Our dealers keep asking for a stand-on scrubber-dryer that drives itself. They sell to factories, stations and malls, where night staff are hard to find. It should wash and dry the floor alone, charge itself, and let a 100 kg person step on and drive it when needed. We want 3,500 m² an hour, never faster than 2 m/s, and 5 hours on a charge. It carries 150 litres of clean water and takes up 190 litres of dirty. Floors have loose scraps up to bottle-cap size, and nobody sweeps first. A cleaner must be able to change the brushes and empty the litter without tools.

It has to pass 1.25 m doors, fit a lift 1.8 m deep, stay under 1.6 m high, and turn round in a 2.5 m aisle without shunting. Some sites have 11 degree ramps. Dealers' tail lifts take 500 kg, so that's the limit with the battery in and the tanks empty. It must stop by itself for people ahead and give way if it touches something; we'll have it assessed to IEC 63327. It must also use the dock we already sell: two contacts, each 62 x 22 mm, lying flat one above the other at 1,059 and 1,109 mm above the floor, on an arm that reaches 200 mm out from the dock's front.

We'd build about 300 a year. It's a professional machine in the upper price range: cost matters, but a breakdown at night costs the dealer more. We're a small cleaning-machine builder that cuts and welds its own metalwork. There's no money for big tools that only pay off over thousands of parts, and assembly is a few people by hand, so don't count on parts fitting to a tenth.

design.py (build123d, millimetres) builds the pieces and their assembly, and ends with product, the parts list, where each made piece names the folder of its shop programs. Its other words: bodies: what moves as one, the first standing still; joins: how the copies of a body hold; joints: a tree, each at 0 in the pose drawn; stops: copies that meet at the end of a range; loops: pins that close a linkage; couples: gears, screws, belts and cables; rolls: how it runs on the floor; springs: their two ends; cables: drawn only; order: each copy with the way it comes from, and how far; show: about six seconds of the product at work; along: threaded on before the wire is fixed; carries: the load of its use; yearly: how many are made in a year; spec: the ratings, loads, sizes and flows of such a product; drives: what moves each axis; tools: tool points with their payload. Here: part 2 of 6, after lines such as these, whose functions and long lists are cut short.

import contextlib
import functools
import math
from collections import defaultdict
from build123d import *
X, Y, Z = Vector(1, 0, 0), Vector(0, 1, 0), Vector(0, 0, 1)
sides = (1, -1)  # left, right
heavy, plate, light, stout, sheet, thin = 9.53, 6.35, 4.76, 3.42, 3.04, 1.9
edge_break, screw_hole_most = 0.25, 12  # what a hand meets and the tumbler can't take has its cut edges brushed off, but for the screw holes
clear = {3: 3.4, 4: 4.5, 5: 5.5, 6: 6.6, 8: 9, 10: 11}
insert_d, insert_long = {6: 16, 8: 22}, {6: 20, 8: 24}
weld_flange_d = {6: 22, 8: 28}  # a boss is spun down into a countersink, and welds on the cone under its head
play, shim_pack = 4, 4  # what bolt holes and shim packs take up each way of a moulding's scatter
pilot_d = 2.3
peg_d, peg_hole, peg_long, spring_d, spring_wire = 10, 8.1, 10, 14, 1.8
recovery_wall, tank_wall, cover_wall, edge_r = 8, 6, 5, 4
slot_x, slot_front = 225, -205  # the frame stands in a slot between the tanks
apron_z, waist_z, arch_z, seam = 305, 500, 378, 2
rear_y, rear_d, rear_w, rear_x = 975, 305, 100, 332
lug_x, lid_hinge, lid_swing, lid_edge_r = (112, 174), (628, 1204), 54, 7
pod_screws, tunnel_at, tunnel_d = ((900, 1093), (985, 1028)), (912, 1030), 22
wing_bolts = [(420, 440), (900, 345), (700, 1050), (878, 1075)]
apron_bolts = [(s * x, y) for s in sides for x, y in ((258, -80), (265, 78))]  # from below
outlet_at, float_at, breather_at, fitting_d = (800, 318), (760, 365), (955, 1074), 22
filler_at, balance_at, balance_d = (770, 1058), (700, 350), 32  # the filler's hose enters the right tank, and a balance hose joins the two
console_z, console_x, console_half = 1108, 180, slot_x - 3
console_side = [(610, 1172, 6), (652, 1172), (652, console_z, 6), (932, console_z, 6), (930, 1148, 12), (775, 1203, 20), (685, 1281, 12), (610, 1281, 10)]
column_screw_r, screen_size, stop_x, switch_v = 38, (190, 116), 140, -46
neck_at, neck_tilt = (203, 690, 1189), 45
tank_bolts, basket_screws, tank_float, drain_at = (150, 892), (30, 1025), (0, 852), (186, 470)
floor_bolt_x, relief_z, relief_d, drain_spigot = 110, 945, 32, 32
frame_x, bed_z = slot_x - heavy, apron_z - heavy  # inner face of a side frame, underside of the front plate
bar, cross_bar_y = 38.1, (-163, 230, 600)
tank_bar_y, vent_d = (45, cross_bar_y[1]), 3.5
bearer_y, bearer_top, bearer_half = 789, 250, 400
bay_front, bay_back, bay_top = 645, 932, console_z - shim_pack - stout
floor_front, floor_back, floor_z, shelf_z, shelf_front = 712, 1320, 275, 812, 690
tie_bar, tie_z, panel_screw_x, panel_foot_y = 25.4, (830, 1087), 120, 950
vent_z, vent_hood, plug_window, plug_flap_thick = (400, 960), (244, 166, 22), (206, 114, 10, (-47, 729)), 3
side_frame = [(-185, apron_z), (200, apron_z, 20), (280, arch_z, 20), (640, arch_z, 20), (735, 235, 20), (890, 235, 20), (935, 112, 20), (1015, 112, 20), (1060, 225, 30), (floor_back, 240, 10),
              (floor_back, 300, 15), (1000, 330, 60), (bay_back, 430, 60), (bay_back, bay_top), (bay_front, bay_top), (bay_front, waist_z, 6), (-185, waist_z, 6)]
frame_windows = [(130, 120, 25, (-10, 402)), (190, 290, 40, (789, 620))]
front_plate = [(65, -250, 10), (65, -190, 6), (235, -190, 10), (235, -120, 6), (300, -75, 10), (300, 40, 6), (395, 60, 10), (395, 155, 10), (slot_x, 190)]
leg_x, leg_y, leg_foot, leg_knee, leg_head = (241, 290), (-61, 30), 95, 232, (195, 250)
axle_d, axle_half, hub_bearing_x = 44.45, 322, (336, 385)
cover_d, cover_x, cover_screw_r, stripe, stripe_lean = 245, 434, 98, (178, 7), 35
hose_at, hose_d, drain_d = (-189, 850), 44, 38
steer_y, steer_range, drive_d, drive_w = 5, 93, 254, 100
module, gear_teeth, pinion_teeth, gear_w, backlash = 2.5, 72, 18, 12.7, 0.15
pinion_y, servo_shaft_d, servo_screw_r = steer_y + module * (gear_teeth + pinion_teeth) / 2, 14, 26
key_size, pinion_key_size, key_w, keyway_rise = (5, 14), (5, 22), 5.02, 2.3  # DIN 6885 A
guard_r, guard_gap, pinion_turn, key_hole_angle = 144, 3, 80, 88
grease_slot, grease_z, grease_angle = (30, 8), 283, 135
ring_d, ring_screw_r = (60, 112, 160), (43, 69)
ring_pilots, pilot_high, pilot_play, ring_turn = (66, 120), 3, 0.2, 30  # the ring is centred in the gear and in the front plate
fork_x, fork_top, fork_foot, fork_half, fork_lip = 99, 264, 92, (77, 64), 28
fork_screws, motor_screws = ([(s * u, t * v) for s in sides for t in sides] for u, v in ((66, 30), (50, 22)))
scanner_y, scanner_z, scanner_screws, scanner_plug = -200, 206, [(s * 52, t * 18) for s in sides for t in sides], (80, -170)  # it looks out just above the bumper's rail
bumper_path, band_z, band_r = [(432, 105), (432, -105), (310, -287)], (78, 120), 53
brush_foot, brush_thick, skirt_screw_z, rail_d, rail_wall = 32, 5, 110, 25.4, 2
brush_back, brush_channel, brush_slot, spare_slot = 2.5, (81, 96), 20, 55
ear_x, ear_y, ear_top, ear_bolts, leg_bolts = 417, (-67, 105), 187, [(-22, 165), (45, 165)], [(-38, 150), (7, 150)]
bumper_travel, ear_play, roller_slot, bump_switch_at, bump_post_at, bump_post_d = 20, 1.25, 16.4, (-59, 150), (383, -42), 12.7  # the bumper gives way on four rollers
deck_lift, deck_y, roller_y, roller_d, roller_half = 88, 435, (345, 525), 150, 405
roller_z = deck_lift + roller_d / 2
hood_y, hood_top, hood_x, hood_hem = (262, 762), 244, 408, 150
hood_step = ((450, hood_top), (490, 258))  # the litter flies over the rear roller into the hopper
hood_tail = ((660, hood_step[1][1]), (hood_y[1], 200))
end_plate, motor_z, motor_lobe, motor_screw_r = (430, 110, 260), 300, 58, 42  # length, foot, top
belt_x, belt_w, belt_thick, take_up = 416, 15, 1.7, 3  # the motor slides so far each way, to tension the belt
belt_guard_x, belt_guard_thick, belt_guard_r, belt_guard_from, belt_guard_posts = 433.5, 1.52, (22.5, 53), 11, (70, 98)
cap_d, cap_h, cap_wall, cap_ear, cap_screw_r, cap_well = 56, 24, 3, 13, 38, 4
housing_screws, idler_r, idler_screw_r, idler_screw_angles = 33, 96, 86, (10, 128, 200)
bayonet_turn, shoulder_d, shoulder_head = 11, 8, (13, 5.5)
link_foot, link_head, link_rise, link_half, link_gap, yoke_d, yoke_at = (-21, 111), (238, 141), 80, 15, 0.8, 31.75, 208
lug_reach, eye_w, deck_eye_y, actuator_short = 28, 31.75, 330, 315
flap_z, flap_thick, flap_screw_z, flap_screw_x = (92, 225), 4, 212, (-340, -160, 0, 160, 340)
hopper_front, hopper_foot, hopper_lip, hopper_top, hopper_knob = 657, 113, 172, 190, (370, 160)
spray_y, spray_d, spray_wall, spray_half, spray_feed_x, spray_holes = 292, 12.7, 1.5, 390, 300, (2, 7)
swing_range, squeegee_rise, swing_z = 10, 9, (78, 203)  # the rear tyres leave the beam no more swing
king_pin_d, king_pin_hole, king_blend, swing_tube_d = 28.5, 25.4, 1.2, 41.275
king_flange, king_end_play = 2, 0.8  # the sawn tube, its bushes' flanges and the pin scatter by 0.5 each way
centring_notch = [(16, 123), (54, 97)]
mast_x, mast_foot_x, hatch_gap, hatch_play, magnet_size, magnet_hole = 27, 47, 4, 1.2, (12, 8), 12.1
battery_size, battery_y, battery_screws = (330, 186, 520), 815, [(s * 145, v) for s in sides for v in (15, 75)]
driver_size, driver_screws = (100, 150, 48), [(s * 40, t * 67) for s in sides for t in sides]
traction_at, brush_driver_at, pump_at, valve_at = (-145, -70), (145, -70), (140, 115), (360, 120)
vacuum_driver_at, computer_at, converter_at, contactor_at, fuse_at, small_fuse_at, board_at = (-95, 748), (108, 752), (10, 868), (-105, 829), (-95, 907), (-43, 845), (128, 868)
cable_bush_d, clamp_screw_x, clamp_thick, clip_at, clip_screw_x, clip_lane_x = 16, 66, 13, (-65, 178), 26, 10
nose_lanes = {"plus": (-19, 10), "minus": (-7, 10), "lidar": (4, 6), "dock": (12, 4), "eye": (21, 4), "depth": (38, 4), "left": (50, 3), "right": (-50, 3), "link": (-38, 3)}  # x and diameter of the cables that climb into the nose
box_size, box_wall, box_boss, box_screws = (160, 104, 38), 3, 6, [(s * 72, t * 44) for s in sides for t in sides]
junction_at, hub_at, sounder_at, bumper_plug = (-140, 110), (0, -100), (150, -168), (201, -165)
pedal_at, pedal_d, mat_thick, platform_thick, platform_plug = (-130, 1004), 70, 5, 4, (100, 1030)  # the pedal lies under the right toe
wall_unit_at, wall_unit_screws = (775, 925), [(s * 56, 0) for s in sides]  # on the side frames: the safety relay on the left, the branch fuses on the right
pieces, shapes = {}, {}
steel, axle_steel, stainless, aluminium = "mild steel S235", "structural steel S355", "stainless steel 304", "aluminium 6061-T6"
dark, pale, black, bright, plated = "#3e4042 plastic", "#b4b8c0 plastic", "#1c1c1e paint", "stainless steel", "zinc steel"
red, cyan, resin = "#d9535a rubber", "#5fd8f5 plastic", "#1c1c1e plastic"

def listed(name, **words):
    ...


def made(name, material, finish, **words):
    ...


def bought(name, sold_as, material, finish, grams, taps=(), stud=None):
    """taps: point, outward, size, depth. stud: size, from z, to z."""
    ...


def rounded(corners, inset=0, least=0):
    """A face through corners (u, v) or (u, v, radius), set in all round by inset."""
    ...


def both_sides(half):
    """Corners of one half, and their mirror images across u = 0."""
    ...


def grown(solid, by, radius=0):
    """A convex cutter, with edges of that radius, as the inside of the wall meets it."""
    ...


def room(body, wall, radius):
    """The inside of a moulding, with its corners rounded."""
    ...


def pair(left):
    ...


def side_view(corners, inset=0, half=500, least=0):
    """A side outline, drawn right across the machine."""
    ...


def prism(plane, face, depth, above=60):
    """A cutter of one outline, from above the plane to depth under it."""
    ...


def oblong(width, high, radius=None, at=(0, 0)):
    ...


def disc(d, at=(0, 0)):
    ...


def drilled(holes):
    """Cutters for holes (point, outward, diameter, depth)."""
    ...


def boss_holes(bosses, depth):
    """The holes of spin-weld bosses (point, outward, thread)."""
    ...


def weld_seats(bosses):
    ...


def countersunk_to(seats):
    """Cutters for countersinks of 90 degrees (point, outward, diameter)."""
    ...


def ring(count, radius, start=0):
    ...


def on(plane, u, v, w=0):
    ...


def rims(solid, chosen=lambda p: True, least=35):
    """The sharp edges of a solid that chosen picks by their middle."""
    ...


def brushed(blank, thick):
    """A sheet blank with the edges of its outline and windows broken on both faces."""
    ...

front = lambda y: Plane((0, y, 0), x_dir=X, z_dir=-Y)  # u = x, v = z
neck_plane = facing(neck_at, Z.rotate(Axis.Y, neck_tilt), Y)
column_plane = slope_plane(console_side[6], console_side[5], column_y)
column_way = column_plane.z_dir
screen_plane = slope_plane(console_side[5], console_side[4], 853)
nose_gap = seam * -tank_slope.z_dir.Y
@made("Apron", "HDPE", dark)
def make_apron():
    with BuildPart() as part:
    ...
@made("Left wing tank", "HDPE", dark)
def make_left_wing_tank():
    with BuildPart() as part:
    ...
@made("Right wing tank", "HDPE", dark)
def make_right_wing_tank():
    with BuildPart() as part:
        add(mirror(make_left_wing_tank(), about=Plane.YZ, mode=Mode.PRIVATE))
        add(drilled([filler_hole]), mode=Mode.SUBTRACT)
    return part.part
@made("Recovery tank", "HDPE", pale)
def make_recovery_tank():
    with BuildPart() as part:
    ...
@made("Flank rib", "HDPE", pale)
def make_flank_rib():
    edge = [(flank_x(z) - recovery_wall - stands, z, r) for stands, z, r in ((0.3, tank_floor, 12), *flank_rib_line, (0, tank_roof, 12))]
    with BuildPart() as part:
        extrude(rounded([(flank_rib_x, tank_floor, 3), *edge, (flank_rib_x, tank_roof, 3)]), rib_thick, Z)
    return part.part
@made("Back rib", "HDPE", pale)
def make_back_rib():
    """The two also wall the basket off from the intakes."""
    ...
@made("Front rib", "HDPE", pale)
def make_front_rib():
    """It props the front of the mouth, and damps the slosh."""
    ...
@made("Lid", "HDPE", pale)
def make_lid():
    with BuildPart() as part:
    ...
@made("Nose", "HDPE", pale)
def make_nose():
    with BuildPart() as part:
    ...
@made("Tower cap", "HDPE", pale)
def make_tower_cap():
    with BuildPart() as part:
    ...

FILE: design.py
@functools.cache
def console_body(inset=0):
    shoulder = neck_at[2] + neck_at[0]  # the filler neck stands on a shoulder of 45 degrees
    with BuildPart() as part:
        add(side_view(console_side, inset))
        with BuildSketch(Plane.XZ):
            add(rounded(both_sides([(console_half, 1000), (console_half, shoulder - console_half, 8), (console_x, shoulder - console_x), (console_x - 4, 1400)]), inset))
        extrude(amount=-1000, mode=Mode.INTERSECT)
        if not inset:
            fillet(rims(part.part, lambda p: p.Z > 1225 and abs(p.X) > 100 and p.Y > 615), cover_wall + 1)
        add(pair(grown(Solid.make_box(200, 100, 150, Plane((lug_x[0] - 1, 553, 1104))), inset, 5)), mode=Mode.SUBTRACT)  # the lid's lugs turn in two notches
    return part.part


console_screws = [(s * 190, y) for s in sides for y in (690, 900)]
console_inserts = [(Vector(x, y, console_z), -Z, 6) for x, y in console_screws] + [(Vector(s * (lug_x[0] - 1), *lid_hinge), s * X, 8) for s in sides]
column_screws, screen_screws = ring(4, column_screw_r, 45), [(s * (screen_size[0] / 2 + 6), t * 40) for s in sides for t in sides]
console_holes = boss_holes(console_inserts, 9) + [(on(screen_plane, *p), screen_plane.z_dir, pilot_d, 8) for p in screen_screws] + \
    [(on(screen_plane, s * stop_x, v), screen_plane.z_dir, 22, 9) for s in sides for v in (0, switch_v, -switch_v)] + [(on(column_plane, *p), column_way, clear[6], 9) for p in column_screws]
console_opening = oblong(340, 240, 20, (0, 784))
console_windows = [(column_plane, disc(56), 7), (screen_plane, oblong(screen_size[0] - 4, screen_size[1] - 4, 5), 7), (neck_plane, disc(44), 7),
                   (Plane((0, 0, console_z), x_dir=-X, z_dir=-Z), console_opening, 7)]


@made("Console", "HDPE", dark)
def make_console():
    with BuildPart() as part:
        add(console_body())
        add(room(console_body, cover_wall, 2), mode=Mode.SUBTRACT)
        add([prism(*window) for window in console_windows] + drilled(console_holes) + countersunk_to(weld_seats(console_inserts)), mode=Mode.SUBTRACT)
    return part.part


# ---------------------------------------------------------------- aids for plates, bent sheet and turned work
def holes(d, spots):
    """Round holes in the sketch at hand."""
    with Locations(list(spots)):
        Circle(d / 2, mode=Mode.SUBTRACT)


def bores(d, spots, z, depth=None, **head):
    """Holes down from height z in the part at hand: plain, countersunk (sunk) or counterbored (well)."""
    with Locations([(u, v, z) for u, v in spots]):
        if "sunk" in head:
            CounterSinkHole(d / 2, head["sunk"] / 2, counter_sink_angle=90)
        elif "well" in head:
            CounterBoreHole(d / 2, head["well"][0] / 2, head["well"][1])
        else:
            Hole(d / 2, depth)


def beside(path, by):
    """The corners of a path that runs by to the left of this one."""
    spots = [Vector(p) for p in path]
    lefts = [Z.cross(b - a).normalized() for a, b in zip(spots, spots[1:])]
    return [p + (m + n) * (by / (1 + m.dot(n))) for p, m, n in zip(spots, lefts[:1] + lefts, lefts + lefts[-1:])]


def bent(path, thick, radius):
    """The section of a bent sheet: the path runs along one face, and the metal lies to its left."""
    near, far = beside(path, 0), beside(path, thick)
    left = [(b - a).cross(c - b).Z > 0 for a, b, c in zip(near, near[1:], near[2:])]
    edge = lambda spots, outer: [(p.X, p.Y, r) for p, r in zip(spots, [0, *(radius + thick * (turn == outer) for turn in left), 0])]
    return rounded(edge(near, True) + edge(far, False)[::-1])


def stepped(steps, bore=0, lead=0.5, start=0):
    """The half section of a turned piece, from its steps (diameter, length) up along z; the ends have a lead-in."""
    corners, z = [], start
    for d, length in steps:
        corners, z = corners + [(d / 2, z), (d / 2, z + length)], z + length
    (low, _), (high, _), r = corners[0], corners[-1], bore / 2
    outside = [(low - lead, start), (low, start + lead), *corners[1:-1], (high, z - lead), (high - lead, z)] if lead else corners
    inside = [(r + lead, z), (r, z - lead), (r, start + lead), (r + lead, start)] if bore and lead else [(r, z), (r, start)]
    return half_section(outside + inside)


def half_section(corners):
    return Plane.XZ.location * rounded(corners)


def box_section(size, wall):
    return oblong(size, size, wall) - oblong(size - 2 * wall, size - 2 * wall, 0)


def around(at, spots):
    return [(at[0] + u, at[1] + v) for u, v in spots]


def polar(radius, angle, at=(0, 0)):
    return around(at, ring(1, radius, angle))[0]


def gear_outline(teeth):
    """Involute teeth of 20 degrees, one of them on +x."""
    pitch_r, angle = module * teeth / 2, math.radians(20)
    base_r, root_r, tip_r = pitch_r * math.cos(angle), pitch_r - 1.25 * module, pitch_r + module
    involute = lambda r: math.tan(math.acos(min(base_r / r, 1))) - math.acos(min(base_r / r, 1))
    half = lambda r: math.degrees((math.pi * module / 2 - backlash) / (2 * pitch_r) + involute(pitch_r) - involute(r))
    radii = [max(base_r, root_r) + (tip_r - max(base_r, root_r)) * share for share in (0, 0.4, 1)]
    edges = []
    for middle in (360 * k / teeth for k in range(teeth)):
        for s in sides:
            edges.append(Edge.make_three_point_arc(*(polar(r, middle + s * half(r)) for r in radii)))
            edges += [Edge.make_line(*(polar(r, middle + s * half(r)) for r in (root_r, base_r)))] if base_r > root_r else []
        edges.append(Edge.make_line(*(polar(tip_r, middle + s * half(tip_r)) for s in sides)))
        edges.append(Edge.make_line(polar(root_r, middle + half(root_r)), polar(root_r, middle + 360 / teeth - half(root_r))))
    return Face(Wire(edges))


# ---------------------------------------------------------------- standard parts, each listed when first asked for
heads = {"ISO4762": ("Cap screw", {3: (5.5, 3), 4: (7, 4), 5: (8.5, 5), 6: (10, 6), 8: (13, 8), 10: (16, 10)}), "ISO7380": ("Button screw", {5: (9.5, 2.75), 6: (10.5, 3.3), 8: (14, 4.4)}),
         "ISO10642": ("Countersunk screw", {5: (11.2, 3.1)}), "ISO4017": ("Bolt", {8: (13, 5.3), 10: (16, 6.4)}), "ISO4026": ("Set screw", {5: (5, 0)})}
keys = {3: 2.5, 4: 3, 5: 4, 6: 5, 8: 6, 10: 8}
nuts = {5: (8, 4.7, 6.2), 6: (10, 5.2, 7), 8: (13, 6.8, 9.2), 10: (16, 8.4, 11.4), 12: (18, 6), 16: (24, 14.8, 19.6), 20: (30, 18, 24)}
washers = {6: (6.4, 12, 1.6), 8: (8.4, 16, 1.6), 10: (10.5, 20, 2), 16: (17, 30, 3)}
bearing_grip, rustless = 0.02, {"material": stainless, "finish": bright}  # all screws, nuts and washers are A2, but for the tapping screw, the clinch nut and the nylon washer
bearings = {6203: (17, 24.4, 40, 12), 6205: (25, 33.6, 52, 15)}


def standard(name, code, make, *sizes, **words):
    if name not in pieces:
        listed(name, bought=code, **words)(lambda: make(*sizes))
    return name


def make_screw(kind, d, length):
    wide, high = heads[kind][1][d]
    head = {"ISO4762": [(d / 2, 0), (wide / 2, 0), (wide / 2, 0.9 * high), (0.45 * wide, high), (0, high)], "ISO10642": [(d / 2, -high), (wide / 2, 0), (0, 0)],
            "ISO7380": [(d / 2, 0), (wide / 2, 0), (wide / 2, 0.15 * high), (0.45 * wide, 0.42 * high), (0.35 * wide, 0.76 * high), (0.22 * wide, high), (0, high)]}.get(kind, [(d / 2, 0), (0, 0)])
    with BuildPart() as part:
        revolve(half_section([(0, -length), (0.4 * d, -length), (d / 2, 0.1 * d - length), *head]), Axis.Z)
        with BuildSketch(Plane.XY.offset(head[-1][1])):
            RegularPolygon((wide if kind == "ISO4017" else keys[d] if kind == "ISO4762" else d * 0.55) / 2, 6, major_radius=False)
        extrude(amount=high if kind == "ISO4017" else -0.5 * (high or d), mode=Mode.ADD if kind == "ISO4017" else Mode.SUBTRACT)
    return part.part


def make_nut(d):
    with BuildPart() as part:
        with BuildSketch():
            RegularPolygon(nuts[d][0] / 2, 6, major_radius=False)
            holes(d, [(0, 0)])
        extrude(amount=nuts[d][1])
    return part.part


def make_lock_nut(d):
    flats, hex_high, high = nuts[d]
    with BuildPart() as part:
        add(make_nut(d))
        revolve(half_section([(0, hex_high), (0.47 * flats, hex_high), (0.4 * flats, high), (0, high)]), Axis.Z)
        Hole(d / 2)
    return part.part


def make_ring(bore, *steps, start=0):
    with BuildPart() as part:
        revolve(stepped(steps, bore, 0, start), Axis.Z)
    return part.part


def make_tapping_screw():
    with BuildPart() as part:
        revolve(half_section([(0, -9.5), (0.3, -9.5), (1.45, -7.2), (1.45, 0), (2.75, 0), (2.75, 1.4), (1.8, 2.4), (0, 2.4)]), Axis.Z)
    return part.part


def make_wing_nut():
    with BuildPart() as part:
        revolve(half_section([(0, 0), (5, 0), (4, 6.5), (0, 6.5)]), Axis.Z)
        extrude(Plane.XZ.location * rounded(both_sides([(4, 1), (12.5, 7, 2), (12.5, 13, 3), (7, 13, 2), (3.5, 6.5)])), 1, both=True)
        Hole(5 / 2)
    return part.part


def screw(kind, d, length):
    return standard(f"{heads[kind][0]} M{d}x{length}", f"{kind} M{d}x{length}", make_screw, kind, d, length, **rustless)


cap_head, button, countersunk, bolt, set_screw = (functools.partial(screw, kind) for kind in heads)
lock_nut = lambda d: standard(f"Lock nut M{d}", f"ISO7040 M{d}", make_lock_nut, d, **rustless)
washer = lambda d: standard(f"Washer M{d}", f"ISO7089 M{d}", make_ring, washers[d][0], washers[d][1:], **rustless)
inner_ring = lambda n: standard(f"Bearing {n} inner ring", f"BEARING {n}", make_ring, bearings[n][0], bearings[n][1::2])
outer_ring = lambda n: standard(f"Bearing {n} outer ring", f"BEARING {n}", make_ring, bearings[n][1] + 0.2, bearings[n][2:])
standard("Tapping screw", "TAPPING 2.9x9.5", make_tapping_screw, finish="blackened steel")
standard("Clinch nut M6", "CLINCH M6", lambda: make_ring(6, (8.7, 0.9), (11, 4), start=-0.9), material="stainless steel 420", finish=bright)  # the hardened kind, made for stainless sheet
standard("Sealing washer M5", "NYLON M5", make_ring, 5.3, (10, 1))
standard("Nut M5", "ISO4032 M5", make_nut, 5, **rustless)
standard("Wing nut M5", "DIN315 M5", make_wing_nut, **rustless)
standard("Magnet", "MAGNET 12x8", make_ring, 0, magnet_size)

standard("Large washer M8", "large washer 8.4 x 24 x 2 to ISO 7093, A2", make_ring, 8.4, (24, 2), **rustless)
standard("Heavy washer M6", "heavy washer 6.4 x 17 x 3 to DIN 7349, A2", make_ring, 6.4, (17, 3), **rustless)
standard("Tank washer", "extra large washer 9 x 28 x 3 to ISO 7094, A2", make_ring, 9, (28, 3), **rustless)
standard("Nut M10", "ISO4032 M10", make_nut, 10, **rustless)
standard("Thin nut M12", "ISO4035 M12x1", make_nut, 12, **rustless)


def threaded_boss(size, flange=0):
    with BuildPart() as part:
        revolve(stepped([(insert_d[size], insert_long[size])], 0, 0.5, -insert_long[size]), Axis.Z)
        if flange:
            extrude(Pos(0, 0, -0.5) * disc(insert_d[size]), 0.5)
            extrude(disc(insert_flange), flange)
        else:
            Cone(0, weld_flange_d[size] / 2, weld_flange_d[size] / 2, align=(Align.CENTER, Align.CENTER, Align.MAX))
        bores(size, [(0, 0)], flange, insert_long[size] - 3)
    return part.part


insert_flange = 20
for name, size, flange, grams in (("Insert M6", 6, 0, 9), ("Insert M8", 8, 0, 17), ("Flanged insert M6", 6, nose_gap, 9)):
    bought(name, f"spin-weld boss {insert_d[size]} with {'raised' if flange else 'conical'} weld flange and moulded-in brass thread M{size}, closed end", "HDPE", resin, grams,
           [((0, 0, flange), Z, size, insert_long[size] - 3)])(functools.partial(threaded_boss, size, flange))


@bought("Shim pack", "slotted shim pack 30 x 30, eight leaves of 0.5", stainless, bright, 22)
def make_shim_pack():
    """Leaves are taken out or added to suit the moulding: 0 to 8."""
    with BuildPart() as part:
        extrude(oblong(30, 30, 3) - oblong(clear[8], 30 + clear[8], at=(0, 15)), shim_pack, Z)
    return part.part


play_hole = clear[8] + 2 * play
bush_d, bush_bore, bush_long, bush_flange, bush_grip = 16, 14, 8, 1, 0.08
sleeve_long, sleeve_flange = bush_long + 0.3, 2.5


@bought("Link bush", "polymer flanged bush 14 x 16 x 8", "acetal (POM)", resin, 1)
def make_link_bush():
    with BuildPart() as part:
        revolve(stepped([(bush_d + bush_grip, bush_long - bush_flange), (22, bush_flange)], bush_bore + 0.04, 0, bush_flange - bush_long), Axis.Z)
    return part.part


@made("Pivot sleeve", stainless, bright)
def make_pivot_sleeve():
    with BuildPart() as part:
        revolve(stepped([(bush_bore - 0.04, sleeve_long), (22, sleeve_flange)], 10.2, 0.3), Axis.Z)
    return part.part


def parallel_key(size):
    with BuildPart() as part:
        extrude(oblong(*size), 5)
    return part.part


@bought("Key", "parallel key DIN 6885 A 5 x 5 x 14", "steel C45", "steel", 3)
def make_key():
    return parallel_key(key_size)


@bought("Pinion key", "parallel key DIN 6885 A 5 x 5 x 22", "steel C45", "steel", 4)
def make_pinion_key():
    return parallel_key(pinion_key_size)


@bought("Cable bush", "ribbed push-in cable bush for a hole of 16", "TPE", resin, 2)
def make_cable_bush():
    return make_ring(6.5, (cable_bush_d + 0.6, 6), (21, 2), start=-6)


def key_seat(shaft_d, z):
    """The plane of a key's underside on the +x side of a shaft."""
    return Plane((shaft_d / 2 - 3, 0, z), x_dir=Y, z_dir=X)


def keyway(shaft_d):
    return oblong(shaft_d / 2 + keyway_rise, key_w, 0, (shaft_d / 4 + keyway_rise / 2, 0))


# ---------------------------------------------------------------- frame
def side_frame_blank():
    with BuildPart() as part:
        with BuildSketch():
            add(rounded(side_frame))
            add([oblong(*window) for window in frame_windows] + [oblong(bar + 0.4, bar, 0, (bearer_y, bearer_top - bar / 2))], mode=Mode.SUBTRACT)
            holes(play_hole, wing_bolts)
            holes(40, [outlet_at, float_at])
            holes(48, [balance_at])
            holes(60, [filler_at])
            holes(5, around(wall_unit_at, wall_unit_screws))
            holes(cable_bush_d, [tunnel_at])
            holes(axle_d + 0.3, [(rear_y, rear_d / 2)])
        extrude(amount=heavy)
    return part.part


@made("Side frame", steel, black)
def make_side_frame():
    return brushed(side_frame_blank(), heavy)


pump_screws, valve_screws = [(s * 38, 0) for s in sides], [(s * 22, s * 22) for s in sides]
pair_of = lambda pitch: [(s * pitch / 2, 0) for s in sides]
junction_screws, hub_screws, sounder_screws = pair_of(96), pair_of(106), pair_of(58)


def front_plate_blank():
    with BuildPart() as part:
        with BuildSketch():
            add(rounded(both_sides(front_plate)))
            holes(ring_pilots[1] + pilot_play, [(0, steer_y)])
            holes(clear[8], around((0, steer_y), ring(6, ring_screw_r[1])))
            holes(play_hole, apron_bolts)
            holes(40.2, [(0, pinion_y)])
            holes(clear[5], around((0, pinion_y), ring(4, servo_screw_r, 45)))
            holes(cable_bush_d, [scanner_plug, *((s * bumper_plug[0], bumper_plug[1]) for s in sides)])
            holes(5, around(traction_at, driver_screws) + around(brush_driver_at, driver_screws) + around(pump_at, pump_screws) +
                  [at for s in sides for at in around((s * valve_at[0], valve_at[1]), [(-u, v) for u, v in valve_screws])] + around(sounder_at, sounder_screws) +
                  around(junction_at, junction_screws) + around(hub_at, hub_screws) + around(clip_at, pair_of(2 * clip_screw_x)))
        extrude(amount=heavy)
    return part.part


@made("Front plate", steel, black)
def make_front_plate():
    return brushed(front_plate_blank(), heavy)


@made("Scanner post", steel, black)
def make_scanner_post():
    """Brings the floor scanner down to where it sees a lying person."""
    with BuildPart() as part:
        extrude(box_section(bar, light), bed_z - scanner_z - plate, Z)
    return part.part


@made("Scanner plate", steel, black)
def make_scanner_plate():
    with BuildPart() as part:
        with BuildSketch():
            add(oblong(124, 56, 6))
            holes(5, scanner_screws)
            holes(vent_d, [(0, 0)])  # vents the post
        extrude(amount=plate)
    return part.part


@made("Cross bar", steel, black)
def make_cross_bar():
    with BuildPart() as part:
        extrude(Plane.YZ.location * box_section(bar, light), frame_x, both=True)
        bores(play_hole, pair_of(2 * floor_bolt_x), bar / 2)
    return part.part


front_bar_taps = [((s * mast_foot_x, 0, bar / 2), Z, 8, 19) for s in sides] + [((s * clamp_screw_x, -bar / 2, 0), -Y, 5, 12) for s in sides]


@made("Front cross bar", steel, black)
def make_front_cross_bar():
    with BuildPart() as part:
        extrude(Plane.YZ.location * oblong(bar, bar, 0), frame_x, both=True)
        add(drilled(front_bar_taps), mode=Mode.SUBTRACT)
    return part.part


def cable_strip(screw_x, lanes):
    with BuildPart() as part:
        extrude(oblong(2 * screw_x + 18, 22, 3), clamp_thick)
        with BuildSketch(Plane.XZ):
            for x, d in lanes:
                with Locations((x, clamp_thick / 2)):
                    Circle(d / 2)
        extrude(amount=11, both=True, mode=Mode.SUBTRACT)
        bores(clear[5], pair_of(2 * screw_x), clamp_thick)
    return part.part


@bought("Cable clamp", "rubber strain-relief strip 150 for nine cables, with steel sleeves for M5", "rubber EPDM", "black rubber", 40)
def make_cable_clamp():
    return cable_strip(clamp_screw_x, nose_lanes.values())


@bought("Cable clip", "rubber strain-relief strip 70 for two cables, with steel sleeves for M5", "rubber EPDM", "black rubber", 20)
def make_cable_clip():
    return cable_strip(clip_screw_x, [(s * clip_lane_x, 10) for s in sides])


@made("Wing bearer", steel, black)
def make_wing_bearer():
    with BuildPart() as part:
        extrude(Plane.YZ.location * box_section(bar, light), bearer_half, both=True)
        chamfer(part.faces().filter_by(Axis.X).edges(), edge_break)
        Hole(king_pin_hole / 2)
    return part.part


def tie(d, x, wide):
    with BuildPart() as part:
        with BuildSketch():
            Rectangle(2 * frame_x, wide)
            holes(d, [(s * x, 0) for s in sides])
        extrude(amount=plate)
    return part.part


@made("Tank tie", steel, black)
def make_tank_tie():
    """The tank is pushed back against it; its floor and the mast then take up its scatter."""
    return tie(play_hole, tank_bolts[0], bar)

@made("Panel tie", steel, black)
def make_panel_tie():
    return tie(6, panel_screw_x, tie_bar)


def floor_blank():
    with BuildPart() as part:
        with BuildSketch():
            add(rounded(both_sides([(frame_x, floor_front), (frame_x, floor_back)])))
            add(oblong(2 * hose_d, 130, 15, (hose_at[0] - 19, hose_at[1] + 30)), mode=Mode.SUBTRACT)
            holes(clear[8], around((0, battery_y), battery_screws))
            holes(6, [(s * panel_screw_x, panel_foot_y) for s in sides])
            holes(fitting_d, [pedal_at])
            holes(cable_bush_d, [platform_plug])
        extrude(amount=heavy)
    return part.part


@made("Floor", steel, black)
def make_floor():
    return brushed(floor_blank(), heavy)


computer_screws, converter_screws, contactor_screws, fuse_screws, small_fuse_screws = pair_of(186), [(0, s * 43) for s in sides], pair_of(68), pair_of(96), [(0, s * 27) for s in sides]


@made("Shelf", steel, black)
def make_shelf():
    back = bay_back - plate
    with BuildPart() as part:
        with BuildSketch():
            add(rounded([(frame_x, shelf_front), (frame_x, back), (hose_at[0] + 26, back), (hose_at[0] + 26, hose_at[1] - 40, 15),
                         (-frame_x, hose_at[1] - 40), (-frame_x, shelf_front)]))
            holes(5, around(vacuum_driver_at, [(v, u) for u, v in driver_screws]) + around(computer_at, computer_screws) + around(converter_at, converter_screws) +
                  around(contactor_at, contactor_screws) + around(fuse_at, fuse_screws) + around(small_fuse_at, small_fuse_screws))
            holes(clear[5], around(board_at, box_screws))
        extrude(amount=plate)
    return part.part


def console_plate_blank():
    with BuildPart() as part:
        with BuildSketch():
            add(rounded(both_sides([(slot_x - 4, bay_front + 7, 3), (slot_x - 4, bay_back, 3)])))
            add(console_opening, mode=Mode.SUBTRACT)
            holes(clear[10], console_screws)
        extrude(amount=stout)
    return part.part


@made("Console plate", steel, black)
def make_console_plate():
    return brushed(console_plate_blank(), stout)


leg_outside = [(leg_x[1], leg_foot), (leg_x[1], leg_knee), (leg_head[1], bed_z)]
leg_inside = leg_y[1] - leg_y[0] - 2 * plate
link_feet, link_heads = ([(y, z), (y, z + link_rise)] for y, z in (link_foot, link_head))


@made("Leg cheek", steel, black)
def make_leg_cheek():
    with BuildPart() as part:
        with BuildSketch():
            add(rounded([(leg_x[0], leg_foot), (*leg_outside[0], 8), leg_outside[1], leg_outside[2], (leg_head[0], bed_z), (leg_x[0], leg_knee - 10, 10)]))
            holes(11, [(sum(leg_x) / 2, z) for z in (130, 178)] + leg_outside[1:2])
            holes(4.2, [(leg_x[0] + 5, 266)])  # it hangs by this hole while it is coated
        extrude(amount=plate)
    return part.part


@made("Leg web", steel, black)
def make_leg_web():
    knee, head = (Vector(p) for p in leg_outside[1:])
    with BuildPart() as part:
        extrude(front(leg_y[1] - plate).location * bent([(leg_x[1], 128), knee, head - (head - knee).normalized() * 3], plate, 8), leg_inside, -Y)
        with BuildSketch(Plane.YZ):
            add(oblong(38, 54, at=(sum(leg_y) / 2, link_feet[1][1] + 2)))
            with Locations(leg_bolts):
                Circle(clear[10] / 2)
        extrude(amount=2 * leg_x[1], mode=Mode.SUBTRACT)
    return part.part


@made("Leg plate", steel, black)
def make_leg_plate():
    with BuildPart() as part:
        with BuildSketch():
            add(oblong(leg_inside, leg_knee - 14 - leg_foot, 0, (sum(leg_y) / 2, (leg_knee - 14 + leg_foot) / 2)))
            holes(10.2, link_feet)
        extrude(amount=plate)
    return part.part


@made("Frame lug", steel, black)
def make_frame_lug():
    """Stands on v = 0, with its eye at v = lug_reach."""
    with BuildPart() as part:
        with BuildSketch():
            add(rounded(both_sides([(14, 0), (14, lug_reach + 14, 14)])))
            holes(10.4, [(0, lug_reach)])
        extrude(amount=plate)
    return part.part


@made("Axle tube", axle_steel, black)
def make_axle_tube():
    with BuildPart() as part:
        revolve(stepped([(axle_d, 2 * axle_half)], axle_d - 2 * light, 0, -axle_half), Axis.Z)
        add(drilled([((-axle_d / 2, 0, 0), -X, vent_d, light + 2)]), mode=Mode.SUBTRACT)  # vent, at mid-height, where bending is nil
    return part.part


@made("Centring fork", steel, black)
def make_centring_fork():
    """The squeegee's arm rises into the notch, which keeps the lifted beam off the tyres."""
    (top_x, top_z), (foot_x, foot_z) = centring_notch
    with BuildPart() as part:
        extrude(rounded(both_sides([(top_x, top_z, 3), (foot_x, foot_z, 4), (foot_x + 16, foot_z, 4), (foot_x + 26, (rear_d - axle_d) / 2)])), plate, Z)
    return part.part


hub_bore, _, hub_seat, hub_bearing_w = bearings[6205]
hub_end = hub_bearing_x[1] + hub_bearing_w


@made("Stub axle", axle_steel, black)
def make_stub_axle():
    with BuildPart() as part:
        revolve(stepped([(axle_d - 2 * light - 0.3, 45), (axle_d, 8), (32, hub_bearing_x[0] - axle_half - 8), (hub_bore, hub_end - 0.5 - hub_bearing_x[0]), (16, 30)], 0, 1, -45), Axis.Z)
    return part.part


king_pin_foot, king_pin_stud, king_washer = swing_z[0] - king_flange - king_end_play, 35, 8  # the washer spans the thread's run-out
standard("Heavy washer M20", "heavy washer 21 x 44 x 8 to DIN 7349, A2", make_ring, 21, (44, king_washer), **rustless)


@made("King pin", axle_steel, black)
def make_king_pin():
    shoulder, neck, r = swing_z[1] + king_flange, bearer_top - bar, king_pin_d / 2
    with BuildPart() as part:
        revolve(stepped([(20, king_pin_stud), (king_pin_d, shoulder - king_pin_foot), (bar, neck - shoulder), (king_pin_hole - 0.2, bar)], 0, 1, king_pin_foot - king_pin_stud), Axis.Z)
        revolve(half_section([(r, shoulder - king_blend), (r + king_blend, shoulder), (r, shoulder)]), Axis.Z)  # the journal runs out into its shoulder
    return part.part


drain_port = (drain_at[0], 390)  # the hose falls all the way from the tank
plug_flap_screws = around((plug_window[3][0], plug_window[3][1] + plug_window[1] / 2 + 10), pair_of(160))


def knee_panel_blank():
    with BuildPart() as part:
        extrude(Plane.YZ.location * bent([(bay_back, bay_top), (bay_back, floor_z), (panel_foot_y + 12, floor_z)], thin, 2), frame_x - 2, both=True)
        with BuildSketch(front(0)):
            with Locations([(s * panel_screw_x, z) for s in sides for z in tie_z] + [(drain_port[0] - 40, 940)]):
                Circle(clear[6] / 2)
            with Locations(plug_flap_screws):
                Circle(clear[6] / 2)
            add(oblong(*plug_window))  # the battery's main plug and charge socket
            with Locations([(0, z) for z in vent_z]), GridLocations(80, 18, 3, 8):
                SlotOverall(70, 7)  # cooling air: in below, out above
            with Locations(drain_port):
                Circle(drain_d / 2 + 3)
        extrude(amount=-2 * bay_back, mode=Mode.SUBTRACT)
        bores(clear[6], [(s * panel_screw_x, panel_foot_y) for s in sides], floor_z + thin)
    return part.part


@made("Knee panel", steel, black)
def make_knee_panel():
    return brushed(knee_panel_blank(), thin)


@made("Vent hood", steel, black)
def make_vent_hood():
    """Roofs the upper slots, and is open below."""
    (wide, high, deep), corner = vent_hood, thin + 2.5
    with BuildPart() as part:
        extrude(front(-high / 2).location * bent([(-wide / 2, deep), (-wide / 2, 0), (wide / 2, 0), (wide / 2, deep)], thin, 2), high - corner, Y)
        extrude(Plane.YZ.location * bent([(0, 0), (high / 2, 0), (high / 2, deep)], thin, 2), wide / 2 - corner, both=True)
    return part.part


@made("Plug flap", "rubber NBR", "black rubber")
def make_plug_flap():
    wide, high, _, (x, z) = plug_window
    with BuildPart() as part:
        with BuildSketch():
            add(oblong(wide + 24, high + 32, 6, (x, z + 4)))
            holes(clear[6], plug_flap_screws)
        extrude(amount=plug_flap_thick)
    return part.part


@made("Plug strap", stainless, bright)
def make_plug_strap():
    with BuildPart() as part:
        with BuildSketch():
            add(oblong(plug_window[0] + 24, 20, 4, (plug_window[3][0], plug_flap_screws[0][1])))
            holes(clear[6], plug_flap_screws)
        extrude(amount=thin)
    return part.part


@bought("Grommet", "grommet 38 for a hole of 44", "rubber EPDM", "black rubber", 9)
def make_grommet():
    return make_ring(drain_d + 0.5, (drain_d + 12, 2), (drain_d + 6.4, thin), (drain_d + 12, 2), start=-2)


def platform(thick):
    """The rider's platform, less the pedal's corner."""
    half, front_y, back_y, (x, y), r = frame_x - 8, panel_foot_y + 18, floor_back - 6, pedal_at, pedal_d / 2 + 4
    with BuildPart() as part:
        extrude(rounded([(half, front_y, 10), (half, back_y, 10), (-half, back_y, 10), (-half, y + r, 10), (x + r, y + r, r), (x + r, front_y, 10)]), thick, Z)
    return part.part


@made("Mat", "rubber NBR", "black rubber")
def make_mat():
    return platform(mat_thick)


@bought("Platform switch", "two-channel safety mat 24 V, 4 thick, self-adhesive, made to size", "PVC", resin, 650)
def make_platform_switch():
    return platform(platform_thick)


# ---------------------------------------------------------------- rear wheels; z runs out along the axle
rear_wheel = "rear wheel 305 x 100, PU tyre on a cast-iron centre with seats for two 6205"
cover_taps = [((u, v, cover_x), Z, 5, 14) for u, v in ring(4, cover_screw_r)]


@bought("Wheel centre", rear_wheel, "cast iron", black, 8300, cover_taps)
def make_wheel_centre():
    seat, rim, inner = (hub_seat - bearing_grip) / 2, rear_d / 2 - 21, rear_x + 2
    with BuildPart() as part:
        revolve(half_section([(seat, inner), (38, inner), (38, 378, 6), (rim - 8, 378, 6), (rim - 8, inner), (rim, inner), (rim, cover_x - 4), (rim - 10, cover_x - 4), (rim - 10, cover_x), (cover_screw_r - 8, cover_x),
                              (cover_screw_r - 8, 388, 6), (38, 388, 6), (38, hub_end + 2), (seat, hub_end + 2), (seat, hub_bearing_x[1]), (seat - 3, hub_bearing_x[1]),
                              (seat - 3, hub_bearing_x[0] + hub_bearing_w), (seat, hub_bearing_x[0] + hub_bearing_w)]), Axis.Z)
        add(drilled(cover_taps), mode=Mode.SUBTRACT)
    return part.part


@bought("Rear tyre", rear_wheel, "TPU", "#7d8085 rubber", 2200)
def make_rear_tyre():
    with BuildPart() as part:
        revolve(half_section([(rear_d / 2 - 21, rear_x), (rear_d / 2, rear_x, 9), (rear_d / 2, rear_x + rear_w, 9), (rear_d / 2 - 21, rear_x + rear_w)]), Axis.Z)
    return part.part


@made("Hub spacer", steel, plated)
def make_hub_spacer():
    with BuildPart() as part:
        revolve(stepped([(31.75, hub_bearing_x[1] - hub_bearing_x[0] - hub_bearing_w)], hub_bore + 0.2), Axis.Z)
    return part.part


@made("Hub washer", steel, plated)
def make_hub_washer():
    with BuildPart() as part:
        extrude(disc(32) - disc(17), plate)
    return part.part


@made("Wheel cover", stainless, "polished stainless steel")
def make_wheel_cover():
    with BuildPart() as part:
        with BuildSketch():
            Circle(cover_d / 2)
            SlotOverall(*stripe, rotation=90 - stripe_lean, mode=Mode.SUBTRACT)
        extrude(amount=stout)
        bores(clear[5], ring(4, cover_screw_r), stout, sunk=11.2)
    return part.part


# ---------------------------------------------------------------- steering and drive; the origin lies on the steering axis
gear_foot = fork_top + thin
gear_top = gear_foot + gear_w
slewing_ring = "sealed four-point slewing ring 60 x 160 x 17, with pilots 66 and 120"
ring_taps = [((u, v, bed_z), Z, 8, 13) for u, v in ring(6, ring_screw_r[1])]
ring_top = bed_z - 2


@bought("Slewing ring outer", slewing_ring, "bearing steel 100Cr6", "steel", 1200, ring_taps)
def make_slewing_ring_outer():
    with BuildPart() as part:
        revolve(stepped([(ring_d[2], bed_z - gear_top - 2), (ring_pilots[1], pilot_high)], ring_d[1], 0.5, gear_top + 2), Axis.Z)
        add(drilled(ring_taps), mode=Mode.SUBTRACT)
    return part.part


@bought("Slewing ring inner", slewing_ring, "bearing steel 100Cr6", "steel", 800)
def make_slewing_ring_inner():
    with BuildPart() as part:
        revolve(stepped([(ring_pilots[0], pilot_high), (ring_d[1] - 0.2, ring_top - gear_top)], ring_d[0], 0.5, gear_top - pilot_high), Axis.Z)
        bores(clear[8], ring(6, ring_screw_r[0], ring_turn), ring_top, well=(14, 9))
    return part.part


lead_duct = oblong(77, 28, 5, (77 / 2, 0))  # the motor's leads cross the tyre in here, above the fork's crown


@made("Steering gear", "alloy steel 42CrMo4", "blackened steel")
def make_steering_gear():
    with BuildPart() as part:
        with BuildSketch():
            add(gear_outline(gear_teeth))
            holes(ring_pilots[0] + pilot_play, [(0, 0)])
            add(lead_duct, mode=Mode.SUBTRACT)
            holes(8, ring(6, ring_screw_r[0], ring_turn) + fork_screws)
        extrude(amount=gear_w)
    return part.part


pinion_w, pinion_hub, pinion_foot = gear_w - 1, (30, 13), gear_foot + 1
pinion_screw_z = pinion_w + pinion_hub[1] / 2


@made("Pinion", "steel C45", "blackened steel")
def make_pinion():
    with BuildPart() as part:
        extrude(gear_outline(pinion_teeth), pinion_w, Z)
        extrude(Pos(0, 0, pinion_w) * disc(pinion_hub[0]), pinion_hub[1])
        extrude(disc(servo_shaft_d + 0.02) + keyway(servo_shaft_d), 40, mode=Mode.SUBTRACT)
        add(drilled([((pinion_hub[0] / 2, 0, pinion_screw_z), X, 5, 8)]), mode=Mode.SUBTRACT)
    return part.part


servo = "steering servo 36 V 200 W with driver, absolute encoder and planetary reducer 50:1"
servo_taps = [((u, v, 0), -Z, 5, 10) for u, v in ring(4, servo_screw_r, 45)]
pinion_key = key_seat(servo_shaft_d, pinion_foot - apron_z + (pinion_w + pinion_hub[1]) / 2)


@bought("Steering servo", servo, "aluminium", black, 2500, servo_taps)
def make_steering_servo():
    with BuildPart() as part:
        revolve(stepped([(40, 3), (62, 70)], servo_shaft_d + 0.2, 0, -3), Axis.Z)
        extrude(Pos(0, 0, 70) * oblong(60, 60, 8), 95)
        extrude(Pos(0, 0, 125) * oblong(20, 36, 3, (-38, 0)), 30)  # plug
        add(drilled(servo_taps), mode=Mode.SUBTRACT)
    return part.part


@bought("Steering servo shaft", servo, "steel", "steel", 85)
def make_steering_servo_shaft():
    with BuildPart() as part:
        revolve(stepped([(servo_shaft_d, apron_z - pinion_foot + 30)], 0, 0.5, pinion_foot - apron_z), Axis.Z)
        extrude(pinion_key.location * oblong(*pinion_key_size), 5, mode=Mode.SUBTRACT)
    return part.part


brake_d, lead_slot = 70, oblong(28, 28, 5, (64, 0))
motor_leads = [(9, 7.5), (0, 7.5), (-8, 5)]  # y and diameter


def guard_disc_blank():
    """Turns with the fork inside the guard band, and shuts the gears in from below."""
    with BuildPart() as part:
        with BuildSketch():
            Circle(guard_r - guard_gap)
            add(lead_slot, mode=Mode.SUBTRACT)
            holes(clear[8], fork_screws)
        extrude(amount=thin)
    return part.part


@made("Guard disc", steel, black)
def make_guard_disc():
    return brushed(guard_disc_blank(), thin)


def guard_band_blank():
    """One half of the band; the key of the pinion's set screw passes the hole, and the teeth are greased through the slot, which is too narrow for a finger."""
    out = Vector(*polar(1, grease_angle))
    with BuildPart() as part:
        revolve(Rot(0, 0, 1) * half_section([(guard_r, fork_top - 1), (guard_r + thin, fork_top - 1), (guard_r + thin, bed_z), (guard_r, bed_z)]), Axis.Z, 178)
        add(drilled([((0, guard_r + thin, pinion_foot + pinion_screw_z), Y, 9, 4)]), mode=Mode.SUBTRACT)
        add(prism(Plane(out * guard_r + Z * grease_z, x_dir=Z.cross(out), z_dir=out), oblong(*grease_slot), 3, 4), mode=Mode.SUBTRACT)
    return part.part


@made("Guard band", steel, black)
def make_guard_band():
    return brushed(guard_band_blank(), thin)


@made("Fork", steel, black)
def make_fork():
    with BuildPart() as part:
        extrude(Plane.XZ.location * bent([(fork_x, fork_foot), (fork_x, fork_top), (-fork_x, fork_top), (-fork_x, fork_foot)], plate, 8), fork_half[0], both=True)
        with BuildSketch(Plane.YZ):
            add(rounded(both_sides([(fork_half[1], fork_foot, 8), (fork_half[0], fork_top - fork_lip), (fork_half[0], fork_top)])))
            add(rounded(both_sides([(brake_d / 2 + 0.5, 0), (brake_d / 2 + 0.5, drive_d / 2 + brake_d / 2 + 0.5, brake_d / 2 + 0.5)])), mode=Mode.SUBTRACT)
            holes(clear[8], around((0, drive_d / 2), motor_screws))
            holes(26, [(s * 36, 212) for s in sides])
            holes(clear[8], [(s * 22, 174) for s in sides])
        extrude(amount=fork_x, both=True, mode=Mode.INTERSECT)
        extrude(Pos(0, 0, fork_top) * lead_slot, -2 * plate, mode=Mode.SUBTRACT)  # the motor's leads
        bores(clear[8], fork_screws, fork_top)
    return part.part


@made("Fork lip", steel, black)
def make_fork_lip():
    with BuildPart() as part:
        extrude(oblong(2 * fork_x, fork_lip, 2), plate)
    return part.part


drive_unit = "hub motor 36 V 1500 W with wheel 254 x 100, planetary reducer 22:1, spring brake and safety encoder"
drive_x = fork_x - plate
drive_taps = [((s * drive_x, u, v), s * X, 8, 14) for s in sides for u, v in motor_screws]


@bought("Drive motor", drive_unit, "aluminium", black, 17000, drive_taps)
def make_drive_motor():
    with BuildPart() as part:
        revolve(Plane.YZ.location * stepped([(132, 16), (90, drive_x - 16 + drive_w / 2 + 2), (132, drive_x - drive_w / 2 - 2), (brake_d, 47)], 0, 1, -drive_x), Axis.X)
        extrude(Pos(0, 0, 55) * oblong(24, 44, 4, (drive_x - 15, 0)), 22)  # terminal box
        add(drilled(drive_taps), mode=Mode.SUBTRACT)
    return part.part


@bought("Drive motor gland", drive_unit, "TPE", resin, 12)
def make_drive_motor_gland():
    with BuildPart() as part:
        with BuildSketch():
            add(oblong(18, 34, 8))
            for v, d in motor_leads:
                holes(d, [(0, v)])
        extrude(amount=14)
    return part.part


@bought("Drive wheel", drive_unit, "TPU", "#8d9196 rubber", 7000)
def make_drive_wheel():
    r, w = drive_d / 2, drive_w / 2
    with BuildPart() as part:
        revolve(Plane.YZ.location * half_section([(v, u, *rest) for u, v, *rest in both_sides([(w - 4, 45.2), (w - 4, 60), (w - 14, 70, 5), (w - 14, r - 38, 5), (w, r - 28), (w, r, 6)])]), Axis.X)
        with BuildSketch(Plane.YZ), PolarLocations((62 + r - 30) / 2, 8, 22.5):
            Rectangle(r - 30 - 62, 6)
        extrude(amount=w - 5, both=True)  # ribs
    return part.part


@bought("Floor scanner", "2D safety lidar 24 V 4 W with switched field sets, two safety outputs and Ethernet, flanged", "PC", "#33343c plastic", 380)
def make_floor_scanner():
    with BuildPart() as part:
        extrude(oblong(124, 56, 6), -4)
        revolve(stepped([(84, 36), (88, 12)], 0, 2, -52), Axis.Z)
        bores(clear[5], scanner_screws, 0)
    return part.part


# ---------------------------------------------------------------- bumper
bumper_line = both_sides(bumper_path)  # the band's outer face; what lies to its left is outside
bumper_top = band_z[1] + light
rail_out, rail_r = rail_d / 2 - 2.4, band_r + light + rail_d / 2 - 2.4
skirt_holes = [(Vector(x, bumper_path[2][1], skirt_screw_z), -Y) for x in (-225, 0, 225)] + \
    [(Vector(s * p.X, p.Y, skirt_screw_z), Vector(s * n.X, n.Y)) for s in sides for a, b in zip(beside(bumper_path, 0), beside(bumper_path, 0)[1:]) for p, n in [((a + b) / 2, Z.cross(b - a).normalized())]]


def bumper_band_blank():
    with BuildPart() as part:
        extrude(Pos(0, 0, band_z[0]) * bent(bumper_line[::-1], light, band_r), band_z[1] - band_z[0], Z)
        add(drilled([(at, out, 5, 8) for at, out in skirt_holes]), mode=Mode.SUBTRACT)
    return part.part


@made("Bumper band", steel, black)
def make_bumper_band():
    return brushed(bumper_band_blank(), light)


def bumper_plate_blank():
    inside = [(ear_x - 14, ear_y[1]), (ear_x - 14, ear_y[0] - 10, 10), (288, -232, 30)]
    with BuildPart() as part:
        with BuildSketch():
            add(rounded([(p.X, p.Y, r) for p, r in zip(beside(bumper_line, rail_out + 4), (3, *[rail_r + 4] * 4, 3))] + both_sides(inside)[::-1]))
        extrude(amount=light)
    return part.part


@made("Bumper plate", steel, black)
def make_bumper_plate():
    return brushed(bumper_plate_blank(), light)


@made("Bumper rail", steel, black)
def make_bumper_rail():
    with BuildPart() as part:
        with BuildLine() as path:
            FilletPolyline(beside(bumper_line, rail_out), radius=rail_r)
        with BuildSketch(front(bumper_path[0][1]).shift_origin((bumper_path[0][0] + rail_out, bumper_path[0][1], 0))):
            Circle(rail_d / 2)
            Circle(rail_d / 2 - rail_wall, mode=Mode.SUBTRACT)
        sweep(path=path.wire())
    return part.part


@bought("Rail plug", "domed tube plug 25.4", "TPE", resin, 4)
def make_rail_plug():
    with BuildPart() as part:
        revolve(half_section([(0, -12), (rail_d / 2 - rail_wall + 0.4, -12), (rail_d / 2 - rail_wall + 0.4, 0), (rail_d / 2, 0), (rail_d / 2, 7, 6), (0, 7)]), Axis.Z)
    return part.part


@made("Bumper ear", steel, black)
def make_bumper_ear():
    with BuildPart() as part:
        with BuildSketch():
            add(rounded([(ear_y[0], bumper_top), (ear_y[1], bumper_top), (ear_y[1], ear_top, 4), (ear_y[0], ear_top, 4)]))
            holes(clear[10], ear_bolts)
        extrude(amount=light)
    return part.part


arm_y, arm_foot, arm_top = (leg_bolts[0][0] - 18, ear_bolts[1][0] + 18), bumper_top + 2, ear_top - 4
track_x, track_y = ear_x - ear_play, (bump_switch_at[0] - 13, ear_bolts[1][0] + bumper_travel + 20)  # the arm's outer wall


def bumper_arm(s):
    """A channel; the bumper's rollers run in the slots of its outer wall."""
    path = [(s * leg_x[1], arm_top), (s * leg_x[1], arm_foot), (s * track_x, arm_foot), (s * track_x, arm_top)]
    with BuildPart() as part:
        extrude(front(track_y[0]).location * bent(path[::s], light, light), track_y[1] - track_y[0], Y)
        for y in (arm_y[0] - 20, arm_y[1] + 20):
            extrude(oblong(2 * (track_x - 20), 40, 4, (0, y)), ear_top, Z, mode=Mode.SUBTRACT)
        with BuildSketch(Plane.YZ.offset(s * track_x)):
            add([oblong(bush_d + bush_grip + bumper_travel, roller_slot, at=(y + bumper_travel / 2, z)) for y, z in ear_bolts])
        extrude(amount=2 * light, both=True, mode=Mode.SUBTRACT)
        add(drilled([((s * leg_x[1], *at), -s * X, clear[10], 8) for at in leg_bolts] + [((s * track_x, *bump_switch_at), s * X, 12, 8)]), mode=Mode.SUBTRACT)
        bores(peg_hole, [(s * bump_post_at[0], bump_post_at[1])], arm_foot + light)
    return part.part


@made("Left bumper arm", steel, black)
def make_left_bumper_arm():
    return bumper_arm(1)


@made("Right bumper arm", steel, black)
def make_right_bumper_arm():
    return bumper_arm(-1)


@made("Bumper post", steel, black)
def make_bumper_post():
    """The spring's hook lies on its shoulder, and the cover is screwed to its head."""
    high, shoulder = arm_top - arm_foot - light, ear_bolts[0][1] - spring_wire - arm_foot - light
    with BuildPart() as part:
        revolve(stepped([(peg_hole - 0.2, light), (bump_post_d, shoulder), (peg_d, high - shoulder)], 0, 0.5, -light), Axis.Z)
        bores(6, [(0, 0)], high, 14)
    return part.part


@made("Bumper cover", steel, black)
def make_bumper_cover():
    (front_y, back_y), notch = arm_y, (335, 372, -12)
    with BuildPart() as part:
        with BuildSketch():
            add(rounded([(leg_x[1] + 0.5, front_y, 2), (notch[0], front_y, 3), (notch[0], notch[2], 5), (*notch[1:], 5), (notch[1], front_y, 3), (track_x, front_y, 2), (track_x, back_y, 2), (leg_x[1] + 0.5, back_y, 2)]))
            holes(clear[6], [bump_post_at])
        extrude(amount=sheet)
    return part.part


bump_switch_long = 46
bumper_spring_y = bump_post_at[1] + bump_post_d / 2, ear_bolts[1][0] - 5
bumper_spring_long = bumper_spring_y[1] - bumper_spring_y[0]


@bought("Bumper switch", "inductive safety sensor M12 x 1, 24 V 0.5 W, two safety outputs, on while steel lies within 4", "stainless steel", bright, 30, stud=(12, 0, -bump_switch_long))
def make_bumper_switch():
    """Looks at the front edge of the ear, which leaves it after 8 of the bumper's travel."""
    return make_ring(0, (12, bump_switch_long), start=-bump_switch_long)


@made("Bumper spring", stainless, bright)
def make_bumper_spring():
    return make_ring(spring_d - 2 * spring_wire, (spring_d, bumper_spring_long))


@bought("Strip brush", "strip brush 87 high on a flexible back, cut to length and slotted", "PP", "#151516 plastic", 650)
def make_strip_brush():
    """Back, channel and bristles."""
    slots = skirt_holes[:3] + [(at + Z.cross(out) * math.copysign(spare_slot, at.X), out) for at, out in skirt_holes[3:]]
    with BuildPart() as part:
        for (foot, top), thick in (((brush_channel[1], band_z[1] - 1), brush_back), (brush_channel, brush_thick), ((brush_foot, brush_channel[0]), brush_thick - 1.5)):
            extrude(Pos(0, 0, foot) * bent(bumper_line, thick, band_r + light), top - foot, Z)
        add(drilled([(at + out * brush_back, out, clear[5], 8) for at, out in skirt_holes[3:]]), mode=Mode.SUBTRACT)
        add([prism(Plane(at, x_dir=Z.cross(out), z_dir=out), oblong(brush_slot, clear[5]), 1, brush_thick) for at, out in slots], mode=Mode.SUBTRACT)
    return part.part


# ---------------------------------------------------------------- scrub deck; end plate, idler and drive are drawn for the left side
plate_x = hood_x + plate  # outer face of an end plate
idler_at, driven_at, motor_at = (roller_y[0], roller_z), (roller_y[1], roller_z), (deck_y, motor_z)
belt_span, belt_angle = math.dist(motor_at, driven_at), math.degrees(math.atan2(roller_z - motor_z, roller_y[1] - deck_y))
motor_bolts, housing_bolts = ring(4, motor_screw_r, belt_angle), ring(4, housing_screws, 45)
cap_bolts = [polar(cap_screw_r, belt_angle + s * 135) for s in sides]
idler_bolts = [polar(idler_screw_r, a, idler_at) for a in idler_screw_angles]
spray_z = hood_top - sheet - spray_d / 2


@made("Hood", stainless, black)
def make_hood():
    with BuildPart() as part:
        extrude(Plane.YZ.location * bent([(hood_y[1], hopper_foot), *hood_tail[::-1], *hood_step[::-1], (hood_y[0], hood_top), (hood_y[0], hood_hem)], sheet, 4), hood_x, both=True)
        add(drilled([((x, hood_y[0], flap_screw_z), -Y, clear[6], 5) for x in flap_screw_x] + [((hopper_knob[0], hood_y[1], hopper_knob[1]), Y, clear[6], 5)]), mode=Mode.SUBTRACT)
        bores(9, [(spray_feed_x, spray_y)], hood_top, 5)
    return part.part


def end_plate_blank():
    length, foot, top = end_plate
    with BuildPart() as part:
        with BuildSketch():
            add(Pos(deck_y, 0) * rounded(both_sides([(length / 2, foot, 12), (length / 2, top, 12), (motor_lobe, top, 10), (motor_lobe, motor_z + motor_lobe, motor_lobe)])))
            holes(roller_d + 6, [idler_at])  # the roller is drawn out through here
            for d, spots in ((50.2, [motor_at]), (clear[6], around(motor_at, motor_bolts))):
                with Locations(spots):
                    SlotCenterToCenter(2 * take_up, d, rotation=belt_angle, mode=Mode.SUBTRACT)
            holes(30, [driven_at])
            holes(6, idler_bolts)
            holes(5, around(motor_at, cap_bolts) + [polar(u, belt_angle, motor_at) for u in belt_guard_posts])
        extrude(amount=plate)
        bores(clear[5], around(driven_at, housing_bolts), plate, sunk=11.2)
    return part.part


@made("End plate", stainless, bright)
def make_end_plate():
    return brushed(end_plate_blank(), plate)


@made("Idler plate", stainless, bright)
def make_idler_plate():
    """A bayonet: with its knob out it turns from under two shoulder screws, and comes off with the spindle."""
    with BuildPart() as part:
        with BuildSketch():
            add(disc(2 * idler_r, idler_at) & oblong(400, 400, 0, (idler_at[0], end_plate[1] + 200)))
            holes(30, [idler_at])
            holes(clear[6], idler_bolts[:1])
            for angle in idler_screw_angles[1:]:
                SlotArc(Edge.make_three_point_arc(*(polar(idler_screw_r, angle - bayonet_turn * t, idler_at) for t in (0, 0.5, 1))), shoulder_d + 0.3, mode=Mode.SUBTRACT)
                with Locations(polar(idler_r, angle - bayonet_turn, idler_at)):
                    SlotCenterToCenter(2 * (idler_r - idler_screw_r), shoulder_head[0] + 1.5, rotation=angle - bayonet_turn, mode=Mode.SUBTRACT)
        extrude(amount=light)
        bores(clear[5], around(idler_at, housing_bolts), light, sunk=11.2)
    return part.part


shoulder_long = 5


@bought("Shoulder screw", "shoulder screw 8 x 5 with thread M6 x 6, A2", stainless, bright, 9, stud=(6, 0, -6))
def make_shoulder_screw():
    with BuildPart() as part:
        revolve(stepped([(6, 6), (shoulder_d, shoulder_long), shoulder_head], 0, 0.5, -6), Axis.Z)
        with BuildSketch(Plane.XY.offset(shoulder_long + shoulder_head[1])):
            RegularPolygon(keys[5] / 2, 6, major_radius=False)
        extrude(amount=-3, mode=Mode.SUBTRACT)
    return part.part


@made("Deck bracket", stainless, black)
def make_deck_bracket():
    front_y, back_y = link_head[0] - 18, link_head[0] + 15.5
    with BuildPart() as part:
        with BuildSketch():
            add(rounded([(front_y, link_head[1] - 18, 14), (back_y, link_head[1] - 18, 8), (back_y, flap_z[1] + 5, 3), (hood_y[0], flap_z[1] + 5), (hood_y[0], hood_top), (350, hood_top),
                         (350, hood_top + 12), (290, hood_top + 42, 20), (front_y, hood_top + 20, 20)]))
            holes(10.2, link_heads)
        extrude(amount=plate)
    return part.part
